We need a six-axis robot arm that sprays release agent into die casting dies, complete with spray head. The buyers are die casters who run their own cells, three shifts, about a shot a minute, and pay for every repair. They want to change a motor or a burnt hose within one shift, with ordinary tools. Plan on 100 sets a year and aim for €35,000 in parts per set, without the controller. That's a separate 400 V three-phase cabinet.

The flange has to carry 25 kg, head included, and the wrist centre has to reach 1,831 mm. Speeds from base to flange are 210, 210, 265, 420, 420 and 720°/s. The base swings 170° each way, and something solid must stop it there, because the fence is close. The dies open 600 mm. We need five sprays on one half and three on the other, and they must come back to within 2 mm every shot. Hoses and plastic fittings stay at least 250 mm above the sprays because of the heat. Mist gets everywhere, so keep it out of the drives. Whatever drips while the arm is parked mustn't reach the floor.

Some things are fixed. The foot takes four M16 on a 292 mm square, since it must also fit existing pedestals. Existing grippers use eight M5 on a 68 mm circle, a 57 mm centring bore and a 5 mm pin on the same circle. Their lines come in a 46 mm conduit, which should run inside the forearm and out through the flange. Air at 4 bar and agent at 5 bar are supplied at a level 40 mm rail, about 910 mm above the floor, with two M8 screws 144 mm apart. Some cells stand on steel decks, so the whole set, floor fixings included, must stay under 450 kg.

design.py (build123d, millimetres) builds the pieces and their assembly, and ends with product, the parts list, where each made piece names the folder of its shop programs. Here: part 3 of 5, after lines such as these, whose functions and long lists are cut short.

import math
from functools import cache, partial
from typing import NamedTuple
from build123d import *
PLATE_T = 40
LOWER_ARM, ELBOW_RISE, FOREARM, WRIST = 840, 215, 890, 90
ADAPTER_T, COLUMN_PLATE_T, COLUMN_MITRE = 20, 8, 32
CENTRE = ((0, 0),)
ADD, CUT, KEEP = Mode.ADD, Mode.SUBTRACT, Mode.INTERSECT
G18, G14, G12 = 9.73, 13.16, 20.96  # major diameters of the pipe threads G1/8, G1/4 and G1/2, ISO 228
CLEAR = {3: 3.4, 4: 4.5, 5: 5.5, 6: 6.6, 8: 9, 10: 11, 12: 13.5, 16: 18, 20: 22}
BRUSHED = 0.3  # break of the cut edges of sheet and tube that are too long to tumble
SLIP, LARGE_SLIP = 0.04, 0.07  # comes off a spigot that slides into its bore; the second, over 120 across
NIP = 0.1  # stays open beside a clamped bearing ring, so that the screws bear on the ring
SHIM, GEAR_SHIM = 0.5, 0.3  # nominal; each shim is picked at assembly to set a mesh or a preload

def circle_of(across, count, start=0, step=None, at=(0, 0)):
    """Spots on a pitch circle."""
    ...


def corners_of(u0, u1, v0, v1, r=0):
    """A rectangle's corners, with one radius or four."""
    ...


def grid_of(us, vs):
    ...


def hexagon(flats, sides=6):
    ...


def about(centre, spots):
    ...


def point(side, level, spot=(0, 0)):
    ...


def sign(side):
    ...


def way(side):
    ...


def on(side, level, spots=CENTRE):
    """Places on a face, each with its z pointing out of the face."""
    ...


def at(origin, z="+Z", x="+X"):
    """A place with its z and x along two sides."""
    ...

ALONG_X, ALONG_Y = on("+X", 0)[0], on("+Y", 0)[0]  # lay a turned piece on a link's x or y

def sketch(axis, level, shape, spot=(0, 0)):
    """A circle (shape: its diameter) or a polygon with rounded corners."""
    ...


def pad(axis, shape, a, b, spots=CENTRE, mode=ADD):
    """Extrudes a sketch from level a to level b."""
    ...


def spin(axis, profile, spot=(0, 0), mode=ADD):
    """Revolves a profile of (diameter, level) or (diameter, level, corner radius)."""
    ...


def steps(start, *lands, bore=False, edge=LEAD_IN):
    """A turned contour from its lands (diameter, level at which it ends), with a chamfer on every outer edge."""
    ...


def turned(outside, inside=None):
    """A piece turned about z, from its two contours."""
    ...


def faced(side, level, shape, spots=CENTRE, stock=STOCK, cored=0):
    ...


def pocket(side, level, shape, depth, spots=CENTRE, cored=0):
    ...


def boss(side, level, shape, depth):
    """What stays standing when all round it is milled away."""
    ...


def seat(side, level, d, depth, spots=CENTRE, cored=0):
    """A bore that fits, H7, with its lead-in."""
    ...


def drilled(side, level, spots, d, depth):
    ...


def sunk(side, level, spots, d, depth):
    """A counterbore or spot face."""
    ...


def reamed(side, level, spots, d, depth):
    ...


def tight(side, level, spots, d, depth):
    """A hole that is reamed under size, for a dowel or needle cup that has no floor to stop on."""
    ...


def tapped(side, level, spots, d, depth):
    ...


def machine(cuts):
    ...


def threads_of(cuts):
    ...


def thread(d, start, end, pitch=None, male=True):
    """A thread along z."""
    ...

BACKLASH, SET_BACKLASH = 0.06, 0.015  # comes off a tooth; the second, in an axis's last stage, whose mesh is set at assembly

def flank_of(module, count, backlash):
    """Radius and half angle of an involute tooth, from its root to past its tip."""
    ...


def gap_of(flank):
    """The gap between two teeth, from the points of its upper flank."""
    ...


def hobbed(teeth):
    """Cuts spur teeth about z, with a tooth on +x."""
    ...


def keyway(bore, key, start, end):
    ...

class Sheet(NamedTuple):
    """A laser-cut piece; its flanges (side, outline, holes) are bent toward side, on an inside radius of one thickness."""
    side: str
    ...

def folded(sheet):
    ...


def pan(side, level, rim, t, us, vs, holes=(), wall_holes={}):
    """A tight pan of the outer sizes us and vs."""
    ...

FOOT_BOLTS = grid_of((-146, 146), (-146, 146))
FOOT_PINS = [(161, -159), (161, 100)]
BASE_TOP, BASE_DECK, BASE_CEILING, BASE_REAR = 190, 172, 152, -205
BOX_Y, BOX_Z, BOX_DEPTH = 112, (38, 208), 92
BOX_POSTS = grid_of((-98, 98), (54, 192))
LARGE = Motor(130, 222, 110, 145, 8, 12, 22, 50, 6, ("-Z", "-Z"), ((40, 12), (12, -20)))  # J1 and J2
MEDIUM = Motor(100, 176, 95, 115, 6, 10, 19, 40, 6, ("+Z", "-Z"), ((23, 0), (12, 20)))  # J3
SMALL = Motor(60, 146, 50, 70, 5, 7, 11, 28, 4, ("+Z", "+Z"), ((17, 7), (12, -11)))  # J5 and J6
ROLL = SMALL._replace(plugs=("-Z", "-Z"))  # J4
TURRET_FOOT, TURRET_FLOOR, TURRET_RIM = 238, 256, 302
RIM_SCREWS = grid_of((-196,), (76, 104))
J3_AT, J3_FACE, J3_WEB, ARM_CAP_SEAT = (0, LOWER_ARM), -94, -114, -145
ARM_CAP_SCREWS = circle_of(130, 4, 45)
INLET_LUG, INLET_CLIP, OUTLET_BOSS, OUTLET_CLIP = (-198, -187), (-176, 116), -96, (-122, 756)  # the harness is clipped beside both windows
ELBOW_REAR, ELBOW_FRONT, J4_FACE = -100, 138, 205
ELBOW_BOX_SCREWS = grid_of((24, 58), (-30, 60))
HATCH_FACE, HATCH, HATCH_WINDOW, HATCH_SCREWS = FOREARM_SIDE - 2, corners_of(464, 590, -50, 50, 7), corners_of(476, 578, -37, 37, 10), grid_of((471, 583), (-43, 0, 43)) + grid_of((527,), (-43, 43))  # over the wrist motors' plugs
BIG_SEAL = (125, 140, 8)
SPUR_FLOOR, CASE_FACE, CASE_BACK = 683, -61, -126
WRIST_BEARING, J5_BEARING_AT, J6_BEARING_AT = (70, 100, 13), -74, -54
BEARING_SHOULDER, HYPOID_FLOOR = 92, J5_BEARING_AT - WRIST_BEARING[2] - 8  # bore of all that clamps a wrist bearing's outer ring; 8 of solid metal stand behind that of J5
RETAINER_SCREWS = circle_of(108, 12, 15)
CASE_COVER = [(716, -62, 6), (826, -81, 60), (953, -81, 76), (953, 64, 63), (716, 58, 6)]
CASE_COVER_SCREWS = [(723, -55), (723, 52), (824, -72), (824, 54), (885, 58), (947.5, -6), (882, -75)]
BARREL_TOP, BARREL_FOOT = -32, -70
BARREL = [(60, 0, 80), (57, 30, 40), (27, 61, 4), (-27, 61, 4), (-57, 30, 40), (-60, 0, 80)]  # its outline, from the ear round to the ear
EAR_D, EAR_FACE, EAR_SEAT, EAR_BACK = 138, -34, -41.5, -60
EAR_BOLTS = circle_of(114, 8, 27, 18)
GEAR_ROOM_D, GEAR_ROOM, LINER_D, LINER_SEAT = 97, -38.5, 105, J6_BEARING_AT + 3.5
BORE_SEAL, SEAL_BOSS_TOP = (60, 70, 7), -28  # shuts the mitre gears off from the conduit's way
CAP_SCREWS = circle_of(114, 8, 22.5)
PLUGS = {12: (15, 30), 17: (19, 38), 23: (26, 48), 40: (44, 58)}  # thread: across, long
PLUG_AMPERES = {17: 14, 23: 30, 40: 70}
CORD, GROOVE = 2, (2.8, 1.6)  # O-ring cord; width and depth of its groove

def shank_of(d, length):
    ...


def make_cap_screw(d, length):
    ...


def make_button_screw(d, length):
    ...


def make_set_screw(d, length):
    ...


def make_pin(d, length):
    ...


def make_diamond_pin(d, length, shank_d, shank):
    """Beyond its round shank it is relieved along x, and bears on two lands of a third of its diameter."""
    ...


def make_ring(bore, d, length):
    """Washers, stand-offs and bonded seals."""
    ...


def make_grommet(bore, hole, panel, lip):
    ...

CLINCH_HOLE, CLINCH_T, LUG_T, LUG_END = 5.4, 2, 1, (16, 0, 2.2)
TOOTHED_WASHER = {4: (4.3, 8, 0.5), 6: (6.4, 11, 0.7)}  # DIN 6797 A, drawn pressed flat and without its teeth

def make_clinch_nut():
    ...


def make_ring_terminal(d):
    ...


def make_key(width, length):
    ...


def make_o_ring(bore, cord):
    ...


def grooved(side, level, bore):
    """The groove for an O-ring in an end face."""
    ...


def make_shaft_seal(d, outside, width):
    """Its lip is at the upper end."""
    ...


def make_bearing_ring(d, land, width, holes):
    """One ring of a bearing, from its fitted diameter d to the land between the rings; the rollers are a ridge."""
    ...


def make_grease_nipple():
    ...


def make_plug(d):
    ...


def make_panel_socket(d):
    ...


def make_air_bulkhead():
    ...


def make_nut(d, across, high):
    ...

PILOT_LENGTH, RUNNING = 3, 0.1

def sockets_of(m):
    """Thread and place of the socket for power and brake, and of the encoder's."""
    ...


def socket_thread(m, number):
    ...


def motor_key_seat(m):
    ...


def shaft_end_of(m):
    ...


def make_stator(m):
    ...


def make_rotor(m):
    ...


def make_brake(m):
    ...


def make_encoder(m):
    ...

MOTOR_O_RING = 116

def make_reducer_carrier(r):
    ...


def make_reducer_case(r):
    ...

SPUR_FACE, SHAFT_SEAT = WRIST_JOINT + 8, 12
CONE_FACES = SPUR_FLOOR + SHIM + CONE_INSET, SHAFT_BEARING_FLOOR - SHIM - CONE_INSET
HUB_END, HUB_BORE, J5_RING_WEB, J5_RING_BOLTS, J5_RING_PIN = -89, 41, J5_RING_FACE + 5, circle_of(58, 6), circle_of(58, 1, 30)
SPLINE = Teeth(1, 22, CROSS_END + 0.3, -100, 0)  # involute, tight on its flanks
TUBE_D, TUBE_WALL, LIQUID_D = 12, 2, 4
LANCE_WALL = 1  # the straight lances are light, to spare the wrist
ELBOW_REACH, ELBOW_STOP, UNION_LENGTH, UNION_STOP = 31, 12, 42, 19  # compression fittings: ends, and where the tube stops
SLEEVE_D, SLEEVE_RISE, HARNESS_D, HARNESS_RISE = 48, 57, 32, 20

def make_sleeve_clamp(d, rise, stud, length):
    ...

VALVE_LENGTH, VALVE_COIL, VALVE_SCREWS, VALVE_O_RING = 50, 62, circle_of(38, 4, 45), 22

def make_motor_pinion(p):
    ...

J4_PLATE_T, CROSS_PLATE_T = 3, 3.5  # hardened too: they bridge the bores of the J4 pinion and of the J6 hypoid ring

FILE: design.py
J4_PLATE = steps(0, (22, J4_PLATE_T), edge=0.2), [(6.4, 0), (6.4, J4_PLATE_T)]
CROSS_PLATE = steps(0, (28, CROSS_PLATE_T), edge=0.2), [(8.4, 0), (8.4, CROSS_PLATE_T)]


def make_end_plate(contours):
    with BuildPart() as plate:
        turned(*contours)
    return plate.part


def shaft_gear_blank(teeth):
    return steps(teeth.start, (teeth.tip, teeth.end), (19, CONE_FACES[0]), edge=0.2), steps(teeth.start, (SHAFT_SEAT, CONE_FACES[0]), bore=True, edge=0.3)

def make_shaft_gear(teeth):
    with BuildPart() as gear:
        turned(*shaft_gear_blank(teeth))
        hobbed(teeth)
        keyway(SHAFT_SEAT, 4, teeth.start, CONE_FACES[0])
    return gear.part


CROSS_BEARING = (25, 47, 12)  # 7005, a pair back to back
SPACER_ENDS = HUB_END + CROSS_BEARING[2], EAR_BACK - CROSS_BEARING[2]  # the spacer is lapped to the hub's shoulder, which sets the preload
CROSS_SPACER = steps(SPACER_ENDS[0], (31, SPACER_ENDS[1]), edge=0.2), steps(SPACER_ENDS[0], (CROSS_BEARING[0] + RUNNING, SPACER_ENDS[1]), bore=True, edge=0.2)
RETAINER_TOP, RETAINER_SEAT, HUB_SKIRT = J5_BEARING_AT + 6.5, J5_BEARING_AT + 2.5, EAR_BACK - 8.5
HUB_GROOVE = (80, 120, HUB_SKIRT, RETAINER_TOP + 0.5)  # clears the retainer
EAR_O_RING = 100  # seals the wrist housing's ear on the hub, also where it has no screws
TILT_HUB = (steps(HUB_END, (WRIST_BEARING[0], J5_BEARING_AT), (79, HUB_SKIRT), (BIG_SEAL[0], EAR_BACK), (GEAR_ROOM_D - SLIP, EAR_BACK + 3)),
            steps(HUB_END, (CROSS_BEARING[1], SPACER_ENDS[0]), (HUB_BORE, SPACER_ENDS[1]), (CROSS_BEARING[1], EAR_BACK), (73, EAR_BACK + 3), bore=True))
TILT_HUB_CUTS = [tapped("-Z", HUB_END, J5_RING_BOLTS, 5, 12), reamed("-Z", HUB_END, J5_RING_PIN, 5, 10), tapped("+Z", EAR_BACK, [(x, -z) for x, z in EAR_BOLTS], 5, 10.5)]
RETAINER = steps(J5_BEARING_AT, (119, RETAINER_TOP), edge=0.3), steps(J5_BEARING_AT, (BEARING_SHOULDER, RETAINER_TOP), bore=True, edge=0.3)
RETAINER_CUTS = [sunk("+Z", RETAINER_TOP, RETAINER_SCREWS, 8, RETAINER_TOP - RETAINER_SEAT), drilled("+Z", RETAINER_SEAT, RETAINER_SCREWS, CLEAR[4], 3)]
RING_SHIM = Sheet("+Z", 0, GEAR_SHIM, 79, [(WRIST_BEARING[0] + 0.3, CENTRE)])  # between a wrist bearing and its gear


def make_retainer():
    with BuildPart() as retainer:
        turned(*RETAINER)
        machine(RETAINER_CUTS)
    return retainer.part


def make_cross_spacer():
    with BuildPart() as spacer:
        turned(*CROSS_SPACER)
    return spacer.part


def make_tilt_hub():
    with BuildPart() as hub:
        turned(*TILT_HUB)
        spin("Z", corners_of(*HUB_GROOVE), mode=CUT)
        grooved("+Z", EAR_BACK, EAR_O_RING)
        machine(TILT_HUB_CUTS)
    return hub.part


# The two mitre gears have their apex at the wrist centre and their backs toward -z; a shim behind each sets the mesh.
# A quench would warp such thin rings, so their teeth are finished in steel that is already hardened and tempered: at the rated torque they bear 630 of 770 MPa.
WRIST_BORE = 57
MITRE_MODULE, MITRE_TEETH = 2.5, 37
MITRE_PHASE = 90 / MITRE_TEETH
MITRE_BACK, MITRE_SEAT, MITRE_WEB, MITRE_TOE, MITRE_RECESS = J6_BEARING_AT + GEAR_SHIM, J6_BEARING_AT + 3, -45.5, -42.5, 72
MITRE_HOLES = circle_of(63.5, 16)
MITRE_PINS, MITRE_BOLTS = MITRE_HOLES[::4], [spot for k, spot in enumerate(MITRE_HOLES) if k % 4]
MITRE_GEAR = ([(79, MITRE_BACK), (79, -53), (84, -53), (84, -51), (95, -47), (95, -44), (86.4, -40), (82.2, -40), (77.2, MITRE_TOE)],
              steps(MITRE_BACK, (WRIST_BEARING[0], MITRE_SEAT), (WRIST_BORE, MITRE_WEB), (MITRE_RECESS, MITRE_TOE), bore=True, edge=0.3))
MITRE_GEAR_CUTS = [drilled("+Z", MITRE_WEB, MITRE_BOLTS, CLEAR[3], 9), reamed("+Z", MITRE_WEB, MITRE_PINS, 3, 9)]


def mitre_flank():
    """The flank of a gap on the back cone: height over the pitch cone, and half width."""
    count = MITRE_TEETH * math.sqrt(2)
    return [(r * math.cos(math.pi / count - a) - MITRE_MODULE * count / 2, r * math.sin(math.pi / count - a)) for r, a in flank_of(MITRE_MODULE, count, SET_BACKLASH)]


def make_mitre_gear():
    heel = MITRE_MODULE * MITRE_TEETH / 2
    with BuildPart() as gap:
        loft([Plane((s * heel, 0, -s * heel), x_dir=(1, 0, 1), z_dir=(1, 0, -1)) * gap_of([(s * u, s * v) for u, v in mitre_flank()]) for s in (0.84, 1.04)], ruled=True)
    with BuildPart() as gear:
        turned(*MITRE_GEAR)
        add([Rot(0, 0, k * 360 / MITRE_TEETH) * gap.part for k in range(MITRE_TEETH)], mode=CUT)
        machine(MITRE_GEAR_CUTS)
    return gear.part


SPLINE_NECK = 19  # under the roots, for the hob to run out
CROSS_SHAFT = steps(SPLINE.start, (SPLINE.tip, SPLINE.end), (SPLINE_NECK, HUB_END - SHIM + NIP), (CROSS_BEARING[0], EAR_BACK + SHIM), (32, EAR_BACK + 1.5), (WRIST_BEARING[0] - SLIP, MITRE_SEAT), edge=0.2)
CROSS_SHAFT_CUTS = [tapped("-Z", SPLINE.start, CENTRE, 8, 15), tapped("+Z", MITRE_SEAT, MITRE_BOLTS, 3, 9), tight("+Z", MITRE_SEAT, MITRE_PINS, 3, 9)]


def make_cross_shaft():
    with BuildPart() as shaft:
        turned(CROSS_SHAFT)
        hobbed(SPLINE)
        machine(CROSS_SHAFT_CUTS)
    return shaft.part


# ---------------------------------------------------------------- flange and its cap

FLANGE_D, FLANGE_BOLTS, FLANGE_PIN = 80, circle_of(68, 8, 22.5), [(34, 0)]
J6_BEARING_FOOT, CAP_FOOT = J6_BEARING_AT - WRIST_BEARING[2], -85
FLANGE_TOP = MITRE_SEAT - GEAR_SHIM - NIP
TOOL_FLANGE = steps(-WRIST, (FLANGE_D, J6_BEARING_FOOT), (WRIST_BEARING[0], FLANGE_TOP)), steps(-WRIST, (WRIST_BORE, FLANGE_TOP), bore=True)
TOOL_FLANGE_CUTS = [tapped("-Z", -WRIST, FLANGE_BOLTS, 5, 12), reamed("-Z", -WRIST, FLANGE_PIN, 6, 7), tapped("+Z", FLANGE_TOP, MITRE_BOLTS, 3, 8), tight("+Z", FLANGE_TOP, MITRE_PINS, 3, 6)]
# The bore seal runs on a collar that is pressed into the mitre gear, over its screws
SEAL_COLLAR = (steps(MITRE_WEB, (MITRE_RECESS + 0.05, MITRE_TOE + 2.5), (BORE_SEAL[0], SEAL_BOSS_TOP - 2)),
               steps(MITRE_WEB, (69.4, MITRE_TOE + 0.5), (WRIST_BORE, SEAL_BOSS_TOP - 2), bore=True, edge=0.2))
# The mitre gear has to pass the housing's ledge, so the J6 bearing's shoulder is a steel liner that goes on before the gear
BEARING_LINER = steps(BARREL_FOOT, (LINER_D - SLIP, LINER_SEAT)), steps(BARREL_FOOT, (WRIST_BEARING[1], J6_BEARING_AT), (BEARING_SHOULDER, LINER_SEAT), bore=True, edge=0.3)
BEARING_CAP = [(-57, EAR_BACK + 1, 20), (57, EAR_BACK + 1, 20), *BARREL]
BEARING_CAP_CUTS = [
    boss("+Z", J6_BEARING_FOOT, WRIST_BEARING[1] - 0.15, J6_BEARING_FOOT - BARREL_FOOT + NIP),  # centres only the lip seal
    pocket("+Z", J6_BEARING_FOOT, BEARING_SHOULDER, 9),
    seat("-Z", CAP_FOOT, 100, 10),
    drilled("-Z", CAP_FOOT, CAP_SCREWS, CLEAR[4], 15.5),
]
BEARING_CAP_DRILLINGS = [drilled("+Y", BARREL[2][1], [(0, (BARREL_FOOT + CAP_FOOT) / 2)], 8, 0.5)]  # dimple of the zero mark


def make_seal_collar():
    with BuildPart() as collar:
        turned(*SEAL_COLLAR)
    return collar.part


def make_bearing_liner():
    with BuildPart() as liner:
        turned(*BEARING_LINER)
    return liner.part


def make_tool_flange():
    with BuildPart() as flange:
        turned(*TOOL_FLANGE)
        machine(TOOL_FLANGE_CUTS)
    return flange.part


def make_bearing_cap():
    with BuildPart() as cap:
        pad("Z", BEARING_CAP, CAP_FOOT, J6_BEARING_FOOT)
        machine(BEARING_CAP_CUTS + BEARING_CAP_DRILLINGS)
    return cap.part


# ---------------------------------------------------------------- covers, boxes and board

ARM_CAP = Sheet("-Y", ARM_CAP_SEAT, 2, 140, [(CLEAR[4], ARM_CAP_SCREWS)])
WRIST_COVER = Sheet("-Y", CASE_BACK, 3, CASE_COVER, [(CLEAR[4], CASE_COVER_SCREWS)])
HATCH_GASKET = Sheet("-Y", HATCH_FACE, 2, HATCH, [(HATCH_WINDOW, CENTRE), (CLEAR[4], HATCH_SCREWS)])  # squeezed to 1.6
HATCH_COVER = Sheet("-Y", HATCH_FACE - 1.6, 4, HATCH, [(CLEAR[4], HATCH_SCREWS)])

TIE_HOLES = grid_of((116, 134), (345,))
HARNESS_BRACKET = Sheet("+Z", TURRET_RIM, 4, corners_of(-206, -188, 64, 124, (3, 0, 0, 3)),
                        flanges=[("+X", [(64, TURRET_RIM + 8), (124, TURRET_RIM + 8), (148, 316, 3), (142, 395, 6), (64, 395, 6)], [(6, TIE_HOLES)])])
HARNESS_BRACKET_CUTS = [drilled("-Z", TURRET_RIM, RIM_SCREWS, CLEAR[5], HARNESS_BRACKET.t + 1)]

SHEET_T, BOX_BACK = 2, BASE_REAR - BOX_DEPTH
POWER_PORT, SIGNAL_PORT, IO_PORT, AIR_PORT, BATTERY_AT, BOARD_AT = (-54, 86), (38, 88), (72, 116), (74, 78), (-54, 165), (52, 160)
BATTERY_SCREWS, BOARD_SCREWS = grid_of((-42, 42), (0,)), grid_of((-25, 25), (-15, 15))
BOARD, BOARD_POST, VALVE_PORT = (60, 40, 1.6), 8, (-236, 150)
GUARD_SCREWS, BOX_EARTH = grid_of((-283,), (50, 94)), [(-225, 66)]
BOX_GASKET = Sheet("-X", BASE_REAR, 2, corners_of(-BOX_Y - 2, BOX_Y + 2, BOX_Z[0] - 2, BOX_Z[1] + 2, 4), [(corners_of(7 - BOX_Y, BOX_Y - 7, BOX_Z[0] + 7, BOX_Z[1] - 7, 3), CENTRE)])  # squeezed to 1.6
CONNECTOR_BOX = pan("+X", BOX_BACK, BASE_REAR - 1.6, SHEET_T, (-BOX_Y, BOX_Y), BOX_Z,
                    [(CLEAR[6], BOX_POSTS), (63.4, [POWER_PORT]), (25.4, [SIGNAL_PORT, IO_PORT]), (16.4, [AIR_PORT, BATTERY_AT]), (4.2, about(BOARD_AT, BOARD_SCREWS)), (CLINCH_HOLE, about(BATTERY_AT, BATTERY_SCREWS))],
                    {"-Y": [(CLINCH_HOLE, GUARD_SCREWS + BOX_EARTH)], "+Y": [(CLINCH_HOLE, GUARD_SCREWS), (16.4, [VALVE_PORT])]})
COVER_ROOM = 0.3  # on each side between a box and the cover that straddles it
GUARD_X, GUARD_Y = (-580, -268), BOX_Y + COVER_ROOM
GUARD_SIDE = [(GUARD_X[0], BOX_Z[1]), (GUARD_X[1], BOX_Z[1]), (GUARD_X[1], 30, 3), (-486, 30, 6), (GUARD_X[0], 127, 6)]
GUARD = Sheet("-Z", BOX_Z[1] + 2 * SHEET_T, SHEET_T, corners_of(*GUARD_X, SHEET_T - GUARD_Y, GUARD_Y - SHEET_T), flanges=[(side, GUARD_SIDE, [(CLEAR[4], GUARD_SCREWS)]) for side in ("+Y", "-Y")])

ELBOW_BOX_BACK, ELBOW_BOX_Y, ELBOW_BOX_Z = -158, (6, 223), (-152, 77)
USER_PORT, USER_AIR_PORT, LID_SCREWS = (-130, 52), (-130, 18), grid_of((-124, -138), (-21,))
ELBOW_BOX_PORT = (36, -112)
ELBOW_BOX = pan("-X", ELBOW_REAR, ELBOW_BOX_BACK, SHEET_T, ELBOW_BOX_Y, ELBOW_BOX_Z, [(CLEAR[6], ELBOW_BOX_SCREWS), (25, [ELBOW_BOX_PORT])],
                {"+Y": [(25.4, [USER_PORT]), (16.4, [USER_AIR_PORT]), (CLINCH_HOLE, LID_SCREWS)], "-Y": [(CLINCH_HOLE, LID_SCREWS)]})
BOX_DOUBLER = Sheet("-X", ELBOW_REAR - SHEET_T, 5, corners_of(ELBOW_BOX_Y[0] + 6, ELBOW_BOX_Y[1] - 6, ELBOW_BOX_Z[0] + 6, ELBOW_BOX_Z[1] - 6, 6),
                    [(CLEAR[6], ELBOW_BOX_SCREWS), (36, [ELBOW_BOX_PORT])])  # stiffens the box's overhang
LID_SIDE = [(ELBOW_BOX_BACK, ELBOW_BOX_Z[0]), (ELBOW_REAR - 6, ELBOW_BOX_Z[0]), (ELBOW_REAR - 6, 0), (ELBOW_BOX_BACK + 8, 0), (ELBOW_BOX_BACK + 8, ELBOW_BOX_Z[1]), (ELBOW_BOX_BACK, ELBOW_BOX_Z[1])]
LID_Y = ELBOW_BOX_Y[0] - COVER_ROOM, ELBOW_BOX_Y[1] + COVER_ROOM
BOX_LID = Sheet("+X", ELBOW_BOX_BACK - 2 * SHEET_T, SHEET_T, corners_of(LID_Y[0] + SHEET_T, LID_Y[1] - SHEET_T, *ELBOW_BOX_Z),
                flanges=[(side, LID_SIDE, [(CLEAR[4], LID_SCREWS)]) for side in ("+Y", "-Y")])
LID_GASKET = Sheet("+X", ELBOW_BOX_BACK - SHEET_T, 3, corners_of(*ELBOW_BOX_Y, *ELBOW_BOX_Z),
                   [(corners_of(ELBOW_BOX_Y[0] + 10, ELBOW_BOX_Y[1] - 10, ELBOW_BOX_Z[0] + 10, ELBOW_BOX_Z[1] - 10, 3), CENTRE)])  # closed-cell, squeezed to 2


def make_sheet(sheet, cuts=()):
    with BuildPart() as piece:
        folded(sheet)
        machine(cuts)
    return piece.part


def make_brushed_sheet(sheet):
    with BuildPart() as piece:
        folded(sheet)
        cut = [face for face in piece.faces() if face.area < sheet.t * face.outer_wire().length / 2]
        rims = [edge for face in cut for edge in face.edges()]
        chamfer([edge for edge in rims if rims.count(edge) == 1], BRUSHED)
    return piece.part


def make_battery_board():
    with BuildPart() as board:
        pad("Z", corners_of(-BOARD[0] / 2, BOARD[0] / 2, -BOARD[1] / 2, BOARD[1] / 2), 0, BOARD[2])
        pad("Z", 3.2, 0, BOARD[2], BOARD_SCREWS, CUT)
    return board.part


def make_battery_case():
    with BuildPart() as case:
        pad("Z", corners_of(-36, 36, -36, 36, 8), 0, 72)
        pad("Z", corners_of(-48, 48, -10, 10, 5), 0, 3)
        pad("Z", CLEAR[4], 0, 3, BATTERY_SCREWS, CUT)
    return case.part


BOX_POST = BOX_DEPTH - SHEET_T


def make_box_post():
    with BuildPart() as post:
        spin("Z", shank_of(6, 9) + [(0, 0)])
        pad("Z", hexagon(10), 0, BOX_POST)
        pad("Z", 6, BOX_POST - 13, BOX_POST, mode=CUT)
    return post.part


# ---------------------------------------------------------------- floor plates and drip tray

PLATE_X, PLATE_Y = (-366, 278), 212
CLAMP_W, PACKING_T, CLAMP_T, CLAMP_BOLTS = 82, 8, 20, grid_of((0,), (-170, 0, 170))
CLAMPS = [(PLATE_X[0] + CLAMP_W / 2, 0), (PLATE_X[1] - CLAMP_W / 2, 0)]
PLATE_BOLTS = [spot for clamp in CLAMPS for spot in about(clamp, CLAMP_BOLTS)]
PLATE_GRIP = PLATE_T + PACKING_T + CLAMP_T  # the bolts pass through all three into anchors in the floor; they are drawn down to the floor
TRAY_SCREWS = grid_of((-90, 90), (PLATE_T / 2,))
EDGE_BREAK, PLATE_CORNER = 0.5, 2  # ground on the edges of the heavy plates; radius of their corners
MOUNTING_PLATE = Sheet("+Z", 0, PLATE_T, corners_of(*PLATE_X, -PLATE_Y, PLATE_Y, PLATE_CORNER))
MOUNTING_PLATE_CUTS = [tapped("+Z", PLATE_T, FOOT_BOLTS, 16, PLATE_T + 4), drilled("+Z", PLATE_T, PLATE_BOLTS, CLEAR[20], PLATE_T + 1), reamed("+Z", PLATE_T, FOOT_PINS, 10, 12),
                       tapped("-Y", -PLATE_Y, TRAY_SCREWS, 8, 19)]
PACKING, CLAMP_PLATE = (Sheet("+Z", 0, t, corners_of(less - CLAMP_W / 2, CLAMP_W / 2 - less, less - PLATE_Y, PLATE_Y - less, PLATE_CORNER), [(CLEAR[20], CLAMP_BOLTS)]) for t, less in ((PACKING_T, 2), (CLAMP_T, 0)))

TRAY_X, TRAY_END, TRAY_Z, BEAM_X, BEAM_END = (-275, 127), -1015, (78, 107), (-114, -34), -752  # the tray reaches under the hose post and the sleeve beside it
CHUTE_X, CHUTE_LENGTH, CHUTE_PLACE = (-15, 25), 103, Pos(0, -143, 154) * Rot(25, 0, 0)  # from under the turret's parked drain into the tray, below the stop dog
TRAY_BRACKET = Sheet("-Y", -PLATE_Y, 4, [(-125, 0), (125, 0), (125, TRAY_Z[1]), (50, TRAY_Z[1]), (50, 136, 2), (CHUTE_X[1], 136), (CHUTE_X[1], 116), (CHUTE_X[0], 116), (CHUTE_X[0], 136), (-25, 136, 2), (-25, TRAY_Z[1]), (-125, TRAY_Z[1])], [(CLEAR[8], TRAY_SCREWS)])
TRAY_START = -PLATE_Y - TRAY_BRACKET.t
TRAY = pan("+Z", *TRAY_Z, 1.5, TRAY_X, (TRAY_END, TRAY_START))
BEAM_SIDE = [(BEAM_END, TRAY_Z[0] - 8), (TRAY_START, TRAY_Z[0] - 8), (TRAY_START, 0), (BEAM_END + 50, 0), (BEAM_END, 42)]  # it stands on the floor
TRAY_BEAM = Sheet("-Z", TRAY_Z[0], 4, corners_of(BEAM_X[0], BEAM_X[1] - 8, BEAM_END, TRAY_START), flanges=[("+X", BEAM_SIDE, ())])
DRAIN_CHUTE = Sheet("+Z", 0, 1.5, corners_of(CHUTE_X[0] + 3, CHUTE_X[1] - 3, -CHUTE_LENGTH, 0), flanges=[(side, corners_of(-CHUTE_LENGTH, 0, 3, 16), ()) for side in ("+X", "-X")])


def make_heavy_plate(sheet, cuts=()):
    with BuildPart() as plate:
        folded(sheet)
        chamfer([edge for face in plate.faces().filter_by(Axis.Z) for edge in face.outer_wire().edges()], EDGE_BREAK)
        machine(cuts)
    return plate.part


# ---------------------------------------------------------------- spray head

ADAPTER, ADAPTER_SPIGOT, ADAPTER_BOLTS = corners_of(-47, 47, -47, 47, 15), 4, grid_of((-36, 0, 36), (-39, 39))
ADAPTER_CUTS = [
    boss("+Z", ADAPTER_SPIGOT, WRIST_BORE - SLIP, ADAPTER_SPIGOT),
    reamed("+Z", 0, FLANGE_PIN, 5, 6),
    pocket("-Z", -ADAPTER_T, 48, ADAPTER_T + ADAPTER_SPIGOT + 0.5),
    sunk("-Z", -ADAPTER_T, FLANGE_BOLTS, 10, 10),
    drilled("-Z", 10 - ADAPTER_T, FLANGE_BOLTS, CLEAR[5], 10.5),
    tapped("-Z", -ADAPTER_T, ADAPTER_BOLTS, 6, 14),
]
COLUMN_PLATE, COLUMN_PLATE_CUTS = Sheet("-Z", 0, COLUMN_PLATE_T, ADAPTER), [drilled("+Z", 0, ADAPTER_BOLTS, CLEAR[6], COLUMN_PLATE_T + 1)]
COLUMN, COLUMN_WALL, COLUMN_CORNER = 50, 4, 5
HEAD_TOP, HEAD_T, HEAD_SIZE = -272, 25, (186, 112)
COLUMN_BOLTS, POST_SCREWS = grid_of((-36, 36), (-16, 16)), grid_of((-201,), (32, 54))
COLUMN_FOOT = Sheet("+Z", HEAD_TOP, 8, corners_of(-45, 45, -29, 29, 4), [(CLEAR[6], COLUMN_BOLTS)])
HOSE_BRACKET = Sheet("-X", COLUMN / 2, 12, [(-COLUMN / 2, -63), (-91, -63, 6), (-121, -35, 6), (-152, -20, 6), (-189, 22, 12), (-189, 64, 3), (-211, 64, 3), (-211, 14, 12), (-162, -42, 12),
                                           (-152, -76, 10), (-110, -118, 10), (-COLUMN / 2, -118)])
HOSE_BRACKET_CUTS = [drilled("+X", HOSE_BRACKET.level, POST_SCREWS, CLEAR[6], HOSE_BRACKET.t + 1)]
HOSE_POST = Sheet("-X", HOSE_BRACKET.level - HOSE_BRACKET.t, 12, corners_of(-209, -193, 22, 244, 3))
HOSE_POST_CUTS = [tapped("+X", HOSE_POST.level, POST_SCREWS, 6, HOSE_POST.t + 2)]


def make_adapter():
    with BuildPart() as adapter:
        pad("Z", ADAPTER, -ADAPTER_T, ADAPTER_SPIGOT)
        machine(ADAPTER_CUTS)
    return adapter.part


def make_column():
    half, foot = COLUMN / 2, HEAD_TOP + COLUMN_FOOT.t
    with BuildPart() as column:
        pad("Z", corners_of(-half, half, -half, half, COLUMN_CORNER), foot, COLUMN)
        pad("Z", corners_of(*[s * (half - COLUMN_WALL) for s in (-1, 1, -1, 1)], COLUMN_CORNER - COLUMN_WALL), foot, COLUMN, mode=CUT)
        split(bisect_by=Plane.XY.rotated((0, COLUMN_MITRE, 0)), keep=Keep.BOTTOM)
    return column.part


LANCE_X, ROW = (-72, -24, 24, 72), 38
LANCE_SPOTS = grid_of(LANCE_X, (-ROW, ROW))
MIXER, MIXER_SCREWS, MIXER_PORT = (42, 36, 35), grid_of((-16, 16), (-13, 13)), -16
MIXER_TOP = HEAD_TOP - HEAD_T
HEAD_PLATE_CUTS = [
    tapped("+Z", HEAD_T, COLUMN_BOLTS, 6, 14),
    tapped("+Z", HEAD_T, LANCE_SPOTS, G18, 8),
    drilled("-Z", 0, LANCE_SPOTS, 3, 14),
    tapped("-Z", 0, [spot for lance in LANCE_SPOTS for spot in about(lance, MIXER_SCREWS)], 4, 12),
]
MIXER_CUTS = [  # air at 4 bar comes from the side, release agent at 5 bar through the jet above
    sunk("+Z", 0, CENTRE, 9, GROOVE[1]),
    drilled("+Z", -GROOVE[1], CENTRE, 2, 8),
    tapped("-Z", -MIXER[2], CENTRE, G14, 12),
    drilled("-Z", -MIXER[2], CENTRE, 8, 24),
    drilled("-Z", -MIXER[2], MIXER_SCREWS, 4.8, MIXER[2] + 0.3),
    tapped("+Y", MIXER[1] / 2, [(0, MIXER_PORT)], G14, 9),
]


def make_head_plate():
    with BuildPart() as plate:
        Box(*HEAD_SIZE, HEAD_T, align=(Align.CENTER, Align.CENTER, Align.MIN))
        machine(HEAD_PLATE_CUTS)
    return plate.part


def make_mixing_block():
    with BuildPart() as block:
        Box(*MIXER, align=(Align.CENTER, Align.CENTER, Align.MAX))
        machine(MIXER_CUTS)
    return block.part


STUD_LENGTH, BONDED_SEAL = 12, (13.7, 20.6, 2)
STUD = [(10.8, 0), (10.8, 2.5), (G14, 2.5), (G14, STUD_LENGTH - 1), (G14 - 2, STUD_LENGTH)]  # G1/4 to ISO 1179, with its relief
COUPLING_STOP, BRAZE_GAP = -29, 0.1
COUPLING = [(15, -51), (20, -28), (20, -16), (21, -15.5), (21, -0.5), (20, 0), *STUD], [(TUBE_D + BRAZE_GAP, -51), (TUBE_D + BRAZE_GAP, COUPLING_STOP), (8, COUPLING_STOP), (8, STUD_LENGTH)]
NOZZLE_LENGTH, FAN_BORE, FAN_DEPTH, FAN_ANGLE = 30, 4.5, 3, 60  # a V through the bore's pointed end opens a slit of 2.2 x 4.5, from which the two halves of the jet meet in a fan
NOZZLE = [(9, -NOZZLE_LENGTH), (20, 1.5 - NOZZLE_LENGTH), (22, 3 - NOZZLE_LENGTH), (22, -0.5), (21, 0), *STUD]
NOZZLE_CUTS = [drilled("+Z", STUD_LENGTH, CENTRE, 7, 32), drilled("+Z", STUD_LENGTH, CENTRE, FAN_BORE, STUD_LENGTH + NOZZLE_LENGTH - 1.8)]
SPANNER = 19


def flats(start, end):
    return [faced(side, sign(side) * SPANNER / 2, corners_of(-12, 12, start, end, 3.5), stock=1.2) for side in ("+X", "-X")]


COUPLING_FLATS, NOZZLE_FLATS = flats(-14, -2), flats(-NOZZLE_LENGTH - 4, -14)


def make_coupling():
    with BuildPart() as coupling:
        turned(*COUPLING)
        machine(COUPLING_FLATS)
    return coupling.part


def make_nozzle():
    half = FAN_DEPTH * math.tan(math.radians(FAN_ANGLE / 2))
    with BuildPart() as nozzle:
        turned(NOZZLE)
        machine(NOZZLE_CUTS + NOZZLE_FLATS)
        pad("Y", [(-half, -NOZZLE_LENGTH), (half, -NOZZLE_LENGTH), (0, FAN_DEPTH - NOZZLE_LENGTH)], -12, 12, mode=CUT)
    return nozzle.part


class Tube(NamedTuple):
    """It runs along +x and may bend toward +y."""
    first: float
    angle: float = 0
    last: float = 0
    wall: float = TUBE_WALL

    @property
    def end(self):
        """The place of its far end, with z pointing out."""
        return Pos(self.first, BEND_R) * Rot(0, 0, self.angle) * at((self.last, -BEND_R, 0), "+X", "+Z")


BEND_R, BRANCH_END, NOZZLE_CLAMP_X, SPLAY = 30, 143, 114, 45
TIERS, SPLAYED_TIERS = (-676, -716, -756), (-696, -736)
COUPLING_TOP = MIXER_TOP - MIXER[2] - BONDED_SEAL[2]
LANCE_TOP = COUPLING_TOP + COUPLING_STOP
SHORT_BRANCH, LONG_BRANCH = (Tube(BRANCH_END - x - ELBOW_STOP) for x in LANCE_X[:1:-1])
RISING_BRANCH, FALLING_BRANCH = (Tube(NOZZLE_CLAMP_X + 6 - x - ELBOW_STOP, SPLAY, UNION_STOP + 2) for x in LANCE_X[:1:-1])
FRONT_CROSSING, REAR_CROSSING = (Tube(2 * ROW - ELBOW_STOP - BEND_R, 90, BRANCH_END - BEND_R - x) for x in (LANCE_X[1], -LANCE_X[0]))
SPRAY_LINES = [  # the lance's x and y, the level of its elbow, its branch, the way that this starts and the way that it bends
    (LANCE_X[3], -ROW, SPLAYED_TIERS[0], "Rising branch", RISING_BRANCH, "+X", "+Z"), (LANCE_X[2], -ROW, SPLAYED_TIERS[1], "Falling branch", FALLING_BRANCH, "+X", "-Z"),
    (LANCE_X[3], ROW, TIERS[0], "Short branch", SHORT_BRANCH, "+X", "+Z"), (LANCE_X[0], ROW, TIERS[0], "Short branch", SHORT_BRANCH, "-X", "+Z"),
    (LANCE_X[2], ROW, TIERS[1], "Long branch", LONG_BRANCH, "+X", "+Z"), (LANCE_X[1], ROW, TIERS[1], "Long branch", LONG_BRANCH, "-X", "+Z"),
    (LANCE_X[1], -ROW, TIERS[2], "Front crossing", FRONT_CROSSING, "+Y", "+X"), (LANCE_X[0], -ROW, TIERS[2], "Rear crossing", REAR_CROSSING, "+Y", "-X"),
]


def lance_to(level):
    return Tube(LANCE_TOP - level - ELBOW_STOP, wall=LANCE_WALL)


def make_tube(t):
    wall = sketch("X", 0, TUBE_D) - sketch("X", 0, TUBE_D - 2 * t.wall)
    with BuildPart() as tube:
        extrude(wall, t.first, dir=(1, 0, 0))
        if t.angle:
            revolve(Pos(t.first, 0) * wall, Axis((t.first, BEND_R, 0), (0, 0, 1)), t.angle)
            extrude(t.end * ALONG_X.inverse() * wall, t.last, dir=-t.end.z_axis.direction)
    return tube.part


# A clamp's slots are 0.5 shallower than the tubes, so its bar presses on them.
CLAMP_PLATE_T, BAR_T, SLOT_MOUTH = 12, 8, TUBE_D / 2 - 0.5
LANCE_CLAMPS, FRAME_LENGTH, FRAME_SCREWS = (-445, -590), 196, grid_of((-89, 0, 89), (0,))


def slot(side):
    return corners_of(-TUBE_D / 2 - 0.05, TUBE_D / 2 + 0.05, -side * TUBE_D / 2, side * TUBE_D, TUBE_D / 2 + 0.05)


LANCE_FRAME = Sheet("+Z", -CLAMP_PLATE_T / 2, CLAMP_PLATE_T, corners_of(-FRAME_LENGTH / 2, FRAME_LENGTH / 2, -ROW - SLOT_MOUTH, ROW + SLOT_MOUTH),
                    [(corners_of(-36, 36, -23, 23, 6), grid_of((-44, 44), (0,))), *[(slot(s), grid_of(LANCE_X, (s * ROW,))) for s in (-1, 1)]])
LANCE_FRAME_CUTS = [tapped(side, sign(side) * (ROW + SLOT_MOUTH), FRAME_SCREWS, 5, 14) for side in ("+Y", "-Y")]
TIER_PITCH = TIERS[0] - TIERS[1]


def row_of(count):
    return [(TIER_PITCH * (k - (count - 1) / 2), 0) for k in range(count)]


def comb_of(tubes, screws, length):
    """A nozzle clamp's comb, and its threads."""
    return Sheet("+Z", -CLAMP_PLATE_T / 2, CLAMP_PLATE_T, corners_of(-length / 2, length / 2, -18, SLOT_MOUTH), [(slot(1), row_of(tubes))]), [tapped("+Y", SLOT_MOUTH, screws, 5, 14)]


def bar_of(screws, length):
    return Sheet("+Z", 0, BAR_T, corners_of(-length / 2, length / 2, -CLAMP_PLATE_T / 2, CLAMP_PLATE_T / 2)), [drilled("+Z", BAR_T, screws, CLEAR[5], BAR_T + 1)]


NOZZLE_CLAMP, SPLAY_CLAMP = (row_of(2), 104), (grid_of((-32, 32), (0,)), 76)  # screws, length
NOZZLE_COMB, SPLAY_COMB = comb_of(3, *NOZZLE_CLAMP), comb_of(2, *SPLAY_CLAMP)
LANCE_BAR, NOZZLE_BAR, SPLAY_BAR = bar_of(FRAME_SCREWS, FRAME_LENGTH), bar_of(*NOZZLE_CLAMP), bar_of(*SPLAY_CLAMP)

# ---------------------------------------------------------------- supply manifolds

MANIFOLD = Pos(-565, -492, 890)  # the air manifold's back lies on a level 40 mm rail of the cell; the liquid manifold's rear elbows and coil pass under that rail
AIR_MANIFOLD, LIQUID_MANIFOLD = (90, 200, 43), (70, 200, 40)
AIR_OUTLETS = [(24 * k - 84, (14, 29)[k % 2]) for k in range(8)]
LIQUID_OUTLETS = grid_of((-72, -24, 24, 72), (-LIQUID_MANIFOLD[2] / 2,))
MANIFOLD_BOLTS = grid_of((-24, 26), (-48, 0, 48))
AIR_INLET, LIQUID_INLET = [(0, AIR_MANIFOLD[2] / 2)], [(0, -LIQUID_MANIFOLD[2] / 2)]
AIR_MANIFOLD_CUTS = [
    tapped("+X", AIR_MANIFOLD[0] / 2, AIR_OUTLETS, G14, 10), drilled("+X", AIR_MANIFOLD[0] / 2, AIR_OUTLETS, 8, AIR_MANIFOLD[0] / 2),
    drilled("+Z", AIR_MANIFOLD[2], MANIFOLD_BOLTS, CLEAR[6], AIR_MANIFOLD[2] + 0.5), tapped("-X", -AIR_MANIFOLD[0] / 2, grid_of((-72, 72), (AIR_INLET[0][1],)), 8, 16),
    tapped("+Y", AIR_MANIFOLD[1] / 2, about(*AIR_INLET, VALVE_SCREWS), 4, 11), drilled("+Y", AIR_MANIFOLD[1] / 2, AIR_INLET, 19, 187),
]
LIQUID_MANIFOLD_CUTS = [
    *[cut for side in ("+X", "-X") for level in [sign(side) * LIQUID_MANIFOLD[0] / 2] for cut in (tapped(side, level, LIQUID_OUTLETS, G18, 9), drilled(side, level, LIQUID_OUTLETS, 5, 28))],
    tapped("+Z", 0, MANIFOLD_BOLTS, 6, 14), tapped("+Y", LIQUID_MANIFOLD[1] / 2, about(*LIQUID_INLET, VALVE_SCREWS), 4, 11), drilled("+Y", LIQUID_MANIFOLD[1] / 2, LIQUID_INLET, 19, 177),
]


def make_air_manifold():
    with BuildPart() as block:
        Box(*AIR_MANIFOLD, align=(Align.CENTER, Align.CENTER, Align.MIN))
        machine(AIR_MANIFOLD_CUTS)
    return block.part


def make_liquid_manifold():
    with BuildPart() as block:
        Box(*LIQUID_MANIFOLD, align=(Align.CENTER, Align.CENTER, Align.MAX))
        machine(LIQUID_MANIFOLD_CUTS)
    return block.part


# ---------------------------------------------------------------- parts list

# The foundry treats the six aluminium links, from the lower arm to the wrist housing, to T6; the covers stay as cast.
IRON, A356, GEAR_STEEL, C45, MILD, DC01 = "cast iron", "aluminium A356", "case-hardening steel 16MnCr5", "steel C45", "mild steel S235", "steel DC01"
ALUMINIUM, AL_SHEET, STAINLESS, FREE_STAINLESS, SHAFT_STEEL = "aluminium 6061-T6", "aluminium 5052-H32", "stainless steel 304", "stainless steel 303", "alloy steel 42CrMo4"
STRONG_STEEL, HARD_ALUMINIUM, BEARING_STEEL, SPRING_STEEL, NBR, FOAM = "structural steel S355", "aluminium 7075-T6", "bearing steel 100Cr6", "spring steel", "rubber NBR", "foam"
DUCTILE_IRON = "ductile iron"  # EN-GJS-450-10: the turret's one-sided shoulder is bent to and fro at every start and stop of J1
YELLOW, BLACK, PALE = "#f2d00f paint", "black paint", "#b4b8a8 paint"

class Piece(NamedTuple):
    build: object
    entry: dict


def made(material, finish, make, *sizes, **words):
    return Piece(partial(make, *sizes), {"material": material, "finish": finish, **words})


def bought(name, material, finish, grams, make, *sizes, **words):
    return Piece(partial(make, *sizes), {"bought": name, "material": material, "finish": finish, "grams": round(grams, 1), **words})


def standard(name, make, *sizes, **words):
    return Piece(partial(make, *sizes), {"bought": name, **words})


def cap_screw(d, length, finish="blackened steel"):
    return standard(f"ISO4762 M{d}x{length}", make_cap_screw, d, length, finish=finish)


def bright_screw(d, length):
    return cap_screw(d, length, "stainless steel")


def button_screw(d, length, finish="blackened steel"):
    return standard(f"ISO7380 M{d}x{length}", make_button_screw, d, length, finish=finish)


def dowel(d, length):
    return standard(f"ISO2338 {d}x{length}", make_pin, d, length)


def o_ring(bore):
    return standard(f"ORING {bore}x{CORD}", make_o_ring, bore, CORD)


def shaft_seal(d, outside, width):
    return bought(f"rotary shaft seal {d} x {outside} x {width}, type A, fkm", "rubber FKM", "black rubber", 0.5 * d, make_shaft_seal, d, outside, width)


def shim(bore, across):
    return bought(f"shim ring {bore} x {across} x {SHIM}, steel, DIN 988", DC01, "steel", 1.8, make_ring, bore, across, SHIM)


def hard_dowel(d, length):
    return bought(f"hardened dowel pin {d} m6 x {length}, steel, ISO 8734", BEARING_STEEL, "steel", 0.0061 * length * d ** 2, make_pin, d, length)


def grommet(bore, hole, panel, lip):
    return bought(f"rubber grommet for a {hole} mm hole, {hole} x {bore}, {panel} mm panel", "rubber", "black rubber", 0.12 * hole, make_grommet, bore, hole, panel, lip, flexible=True)


def sleeve_clamp(d, rise, stud, length):
    return bought(f"two-part cable clamp {d} mm, on an M{stud} stand-off", MILD, "zinc steel", d + 1.5 * rise, make_sleeve_clamp, d, rise, stud, length, threads=thread(stud, 0, -length))


# ---------------------------------------------------------------- assembly
# Each fit() enters a piece's copies in the lists below and gives its steps of the order.
# Black screws are class 12.9, button heads 10.9, bright ones A2-70. Each is set in a sealing thread locker, which is no listed join
# Faces of a grease chamber or motor room that have neither O-ring nor gasket are closed by liquid gasket, which is not drawn
# Dowels (m6), needle cups, lip seals and clinch parts are drawn at their nominal size, without the oversize that they are sold with

PIECES, PLACES, BODIES, JOINS, HINGES, ENDS = {}, {}, {"base": []}, [], [], {}


def fit(name, piece, body, frame, places=(Location(),), come="+Z", travel=60, join=None):
    """come: the side from which a copy comes, in its own coordinates; join: (piece, kind), with that piece's latest copies."""
    PIECES[name] = piece if "bought" in piece.entry else piece._replace(entry={"folder": name.lower().replace(" ", "_"), **piece.entry})
    put = {}
    for k, place in enumerate(places):
        PLACES.setdefault(name, []).append(frame * place)
        copy = f"{name}-{len(PLACES[name])}"
        BODIES.setdefault(body, []).append(copy)
        put.setdefault(tuple(round(v, 6) + 0.0 for v in heading(frame * place, come)), []).append(copy)
        if join:
            there = len(PLACES[join[0]])
            JOINS.append([copy, f"{join[0]}-{there + (k + 1 - len(places)) * (there >= len(places))}", join[1]])
    return [{"put": copies, "from": list(source), "travel": travel} for source, copies in put.items()]


def heading(frame, side):
    return (frame * Pos(way(side) if isinstance(side, str) else side)).position - frame.position


def as_one(*fits):
    return [{**fits[0][0], "put": [copy for steps_ in fits for copy in steps_[0]["put"]]}]


def round_corner(steps_, *moves):
    """The same steps, by several straight moves from the place outward."""
    return [{"put": step["put"], "path": moves} for step in steps_]


def aside(name, frame, come, travel, *fits):
    """A group that is built on the bench and then put on."""
    return [{"group": name, "steps": sum(fits, [])}, {"put": ["@" + name], "from": heading(frame, come), "travel": travel}]


def hinge(name, fixed, moving, place, travel=None):
    HINGES.append({"name": name, "type": "hinge", "on": fixed, "moves": moving, "at": place.position, "axis": heading(place, "+Z"), **({"range": travel} if travel else {})})


def fit_o_ring(name, body, frame, side, level, bore, come="+Z"):
    return fit(name, o_ring(bore), body, frame, on(side, level - sign(side) * GROOVE[1] / 2), come)


def fit_key(name, body, frame, slot_):
    width, length = 2 * slot_.size[1][0], 2 * slot_.size[2][1]
    key = bought(f"parallel key DIN6885 A {width:g} x {width:g} x {length:g}", C45, "steel", 0.0075 * length * width ** 2, make_key, width, length)
    return fit(name, key, body, frame, [at((slot_.level - slot_.depth, 0, slot_.spots[0][1]), "+X", "+Z")], travel=8)


def fit_dowels(name, length, body, frame, holder, holes, deep=None):
    """Hardened dowels, pressed into a piece's reamed holes."""
    places = on(holes.side, holes.level - sign(holes.side) * (deep or holes.depth), holes.spots)
    return as_one(*[fit(name, hard_dowel(round(holes.size), length), body, frame * place, travel=length + 10, join=(holder, "press")) for place in places])


def fit_diamond_pin(name, d, length, body, frame, holder, hole, centre=(0, 0)):
    """Pressed into a reamed hole, with the relief of its head toward the centre: the spigot or round pin that it works with."""
    spot = hole.spots[0]
    place = Plane(point(hole.side, hole.level - sign(hole.side) * hole.depth, spot), point(hole.side, 0, spot) - point(hole.side, 0, centre), way(hole.side)).location
    grams = 0.006 * hole.depth * hole.size ** 2 + 0.0045 * (length - hole.depth) * d ** 2
    pin = bought(f"diamond locating pin, head {d} f7, shank {hole.size} p6, {length:g} long, hardened", GEAR_STEEL, "steel", grams, make_diamond_pin, d, length, hole.size, hole.depth)
    return fit(name, pin, body, frame * place, travel=length + 10, join=(holder, "press"))


def fit_pin_pair(name, proud, body, frame, holder, first, second, ahead=0):
    """A round pin in the first hole and a diamond pin in the second: they go in whatever the scatter of their distance."""
    place = on(first.side, first.level - sign(first.side) * first.depth, first.spots)
    return (fit(f"{name} pin", dowel(first.size, round(first.depth + proud + ahead)), body, frame, place, join=(holder, "press"))
            + fit_diamond_pin(f"{name} diamond pin", first.size, second.depth + proud, body, frame, holder, second, first.spots[0]))


def fit_bearing(name, catalogue, sizes, land, fixed, moving, place, come="+Z", grams=0, holes=((), ())):
    """The rings slide into their seats and are clamped endwise."""
    rings = []
    for ring, d, body, spots in zip(("inner", "outer"), sizes, (moving, fixed), holes):
        shape = make_bearing_ring, d, land, sizes[2], spots
        rings.append(fit(f"{name} {ring} ring", bought(catalogue, BEARING_STEEL, "steel", grams / 2, *shape) if grams else standard(catalogue, *shape), body, place, come=come))
    return as_one(*rings)


def fit_motor(axis, m, rating, body, place, shaft=None):
    """A servo motor with its key and plugs; shaft: its rotor's place, where that is turned to mesh."""
    name, grams, rotor, shaft = f"AC servo motor {m.side} frame, 400 V, {rating} at 3000 rpm, top speed 5000 rpm, with thermal protector, 24 V spring brake and absolute encoder", 0.0034 * m.length * m.side ** 2, f"{axis} rotor", shaft or place
    size = {LARGE: "Large", MEDIUM: "Elbow", ROLL: "Roll", SMALL: "Wrist"}[m]
    hinge(rotor, body, rotor, place * Pos(0, 0, m.length / 3))
    return as_one(
        fit(f"{size} motor stator", bought(name, MILD, BLACK, 0.62 * grams, make_stator, m, threads=socket_thread(m, 0)), body, place),
        fit(f"{size} motor rotor", bought(name, C45, "steel", 0.2 * grams, make_rotor, m, threads=threads_of(shaft_end_of(m))), rotor, shaft),
        fit(f"{size} motor brake", bought(name, MILD, BLACK, 0.14 * grams, make_brake, m), body, place),
        fit(f"{size} motor encoder", bought(name, "PA6", "#b3201b plastic", 0.04 * grams, make_encoder, m, threads=socket_thread(m, 1)), body, place),
    ) + fit_key(f"{size} motor key", rotor, shaft, motor_key_seat(m)) + (fit_o_ring("Motor O-ring", body, place, "-Z", 0, MOTOR_O_RING) if m is LARGE else []) + plug_motor(axis, m, body, place)


def fasten_motor(m, body, place, length):
    return fit(f"Motor screw M{m.screw}x{length}", cap_screw(m.screw, length), body, place, on("+Z", m.flange, circle_of(m.circle, 4, 45)), travel=m.length + length)


def plug_motor(axis, m, body, place):
    steps_ = []
    for (d, mouth, *_), use in zip(sockets_of(m), ("power", "encoder")):
        rating = "8 poles, 30 V" if use == "encoder" else f"6 poles, 630 V {PLUG_AMPERES[d]} A"
        plug = bought(f"keyed circular plug M{d}, {rating}", "PA6", "black plastic", d * d / 6, make_plug, d, threads=thread(d, 0, -7, 1))
        steps_ += fit(f"{use.title()} plug M{d}", plug, body, place * mouth, travel=12)
        ENDS[f"{axis} {use}"] = body, place * mouth * Pos(0, 0, PLUGS[d][1])
    return steps_


def fit_pinion(axis, p, shaft):
    wall = (p.hub - p.motor.shaft) // 2
    return (fit(f"{axis} pinion", made(GEAR_STEEL, "steel", make_motor_pinion, p), f"{axis} rotor", shaft, come="-Z")
            + fit(f"Set screw M{p.screw}", standard(f"ISO4026 M{p.screw}x{wall}", make_set_screw, p.screw, wall), f"{axis} rotor", shaft, on("+Y", p.hub / 2, p.cuts[0].spots)))


def fit_reducer(axis, r, name, grams, carrier, case, *more):
    """carrier and case: the body and the place of each."""
    return as_one(
        fit(f"{axis} reducer carrier", bought(name, GEAR_STEEL, "steel", 0.6 * grams, make_reducer_carrier, r, threads=threads_of(r.carrier_cuts)), *carrier),
        fit(f"{axis} reducer case", bought(name, GEAR_STEEL, BLACK, 0.4 * grams, make_reducer_case, r, threads=threads_of(r.case_cuts)), *case), *more,
    ) + fit_o_ring(f"{axis} carrier O-ring", *carrier, *r.o_rings[0]) + fit_o_ring(f"{axis} case O-ring", *case, *r.o_rings[1]) + fit_diamond_pin("Carrier pin", 10, 24, *carrier, f"{axis} reducer carrier", r.carrier_cuts[0])


def fit_through(name, piece, d, body, place):
    """A socket or union in a box's wall, with its nut."""
    ENDS[f"{name} on {body}"] = body, place * at((0, 0, -14), "-Z")
    nut = bought(f"lock nut M{d}x1.5", "brass C360", "nickel", d / 3, make_nut, d, d + 5, 4, threads=thread(d, 0, 4, 1.5, False))
    return fit(name, piece, body, place) + fit(f"Lock nut M{d}", nut, body, place, on("-Z", -SHEET_T), travel=20)


def fit_pan(name, material, finish, body, frame, channel, wall, ends, maker=make_sheet):
    """A channel with its two end walls, each welded on all round."""
    return fit(name, made(material, finish, maker, channel), body, frame) + [
        step for end, s in zip(ends, "-+") for step in fit(f"{name} end", made(material, finish, maker, wall), body, frame * end, come=s + wall.side[1], join=(name, "weld"))]


def fit_clinch_nuts(box, body, frame, *faces):
    """faces: (side, level, spots) inside the box."""
    return [step for face in faces for place in on(*face) for step in fit("Clinch nut", standard("CLINCH M4", make_clinch_nut), body, frame * place, travel=12, join=(box, "press"))]


def fit_earth(name, d, body, place, fastener=("Earth screw", cap_screw(6, 10, "zinc steel"))):
    """A ring terminal on a bare spot, under a toothed washer."""
    ENDS[f"earth of {name}"] = body, place * at(LUG_END, "+X", "+Z")
    toothed = bought(f"toothed lock washer DIN6797 A M{d}", SPRING_STEEL, "zinc steel", d / 20, make_ring, *TOOTHED_WASHER[d])
    return (fit(f"Earth terminal M{d}", bought(f"bare ring terminal M{d}, 2.5 mm2", "copper", "zinc steel", d / 3, make_ring_terminal, d), body, place, travel=20)
            + fit(f"Toothed washer M{d}", toothed, body, place, on("+Z", LUG_T), travel=20) + fit(*fastener, body, place, on("+Z", LUG_T + TOOTHED_WASHER[d][2]), travel=30))


def panel_socket(d, rating):
    return bought(f"keyed circular panel socket M{d}, {rating}, with its plug", "zinc", "dark grey paint", 4 * d, make_panel_socket, d, threads=thread(d, 0, -14, 1.5))


NIPPLE = bought("grease nipple M6, DIN 71412 A, straight", MILD, "zinc steel", 3, make_grease_nipple, threads=thread(6, 0, -5.5))
GREASE_PLUG, HARNESS_CLAMP = standard("ISO4026 M6x6", make_set_screw, 6, 6), sleeve_clamp(HARNESS_D, HARNESS_RISE, 6, 8)
PORT_SEAL = bought("bonded seal G1/4, 13.7 x 20.6 x 2, stainless, nitrile", STAINLESS, "stainless steel", 2.5, make_ring, *BONDED_SEAL)
AIR_BULKHEAD = bought("push-in bulkhead union M16, 8 mm tube", "brass C360", "brass", 40, make_air_bulkhead, threads=thread(16, 0, -14, 1.5))
BASE_CLAMP_RISE, ROOF_CLAMP_RISE, ROOF_CLAMP_D = 34, 22, 22
ARM_CLIPS = [at(point("Y", INLET_LUG[1], INLET_CLIP), "+Y", "+Z"), Plane(point("Y", OUTLET_BOSS, OUTLET_CLIP), x_dir=point("Y", 0, J3_AT) - point("Y", 0, OUTLET_CLIP), z_dir=way("+Y")).location]
J1_RATIO, J2_RATIO, J3_RATIO, GEARBOX_RATIO = 36, 141, 105, 15
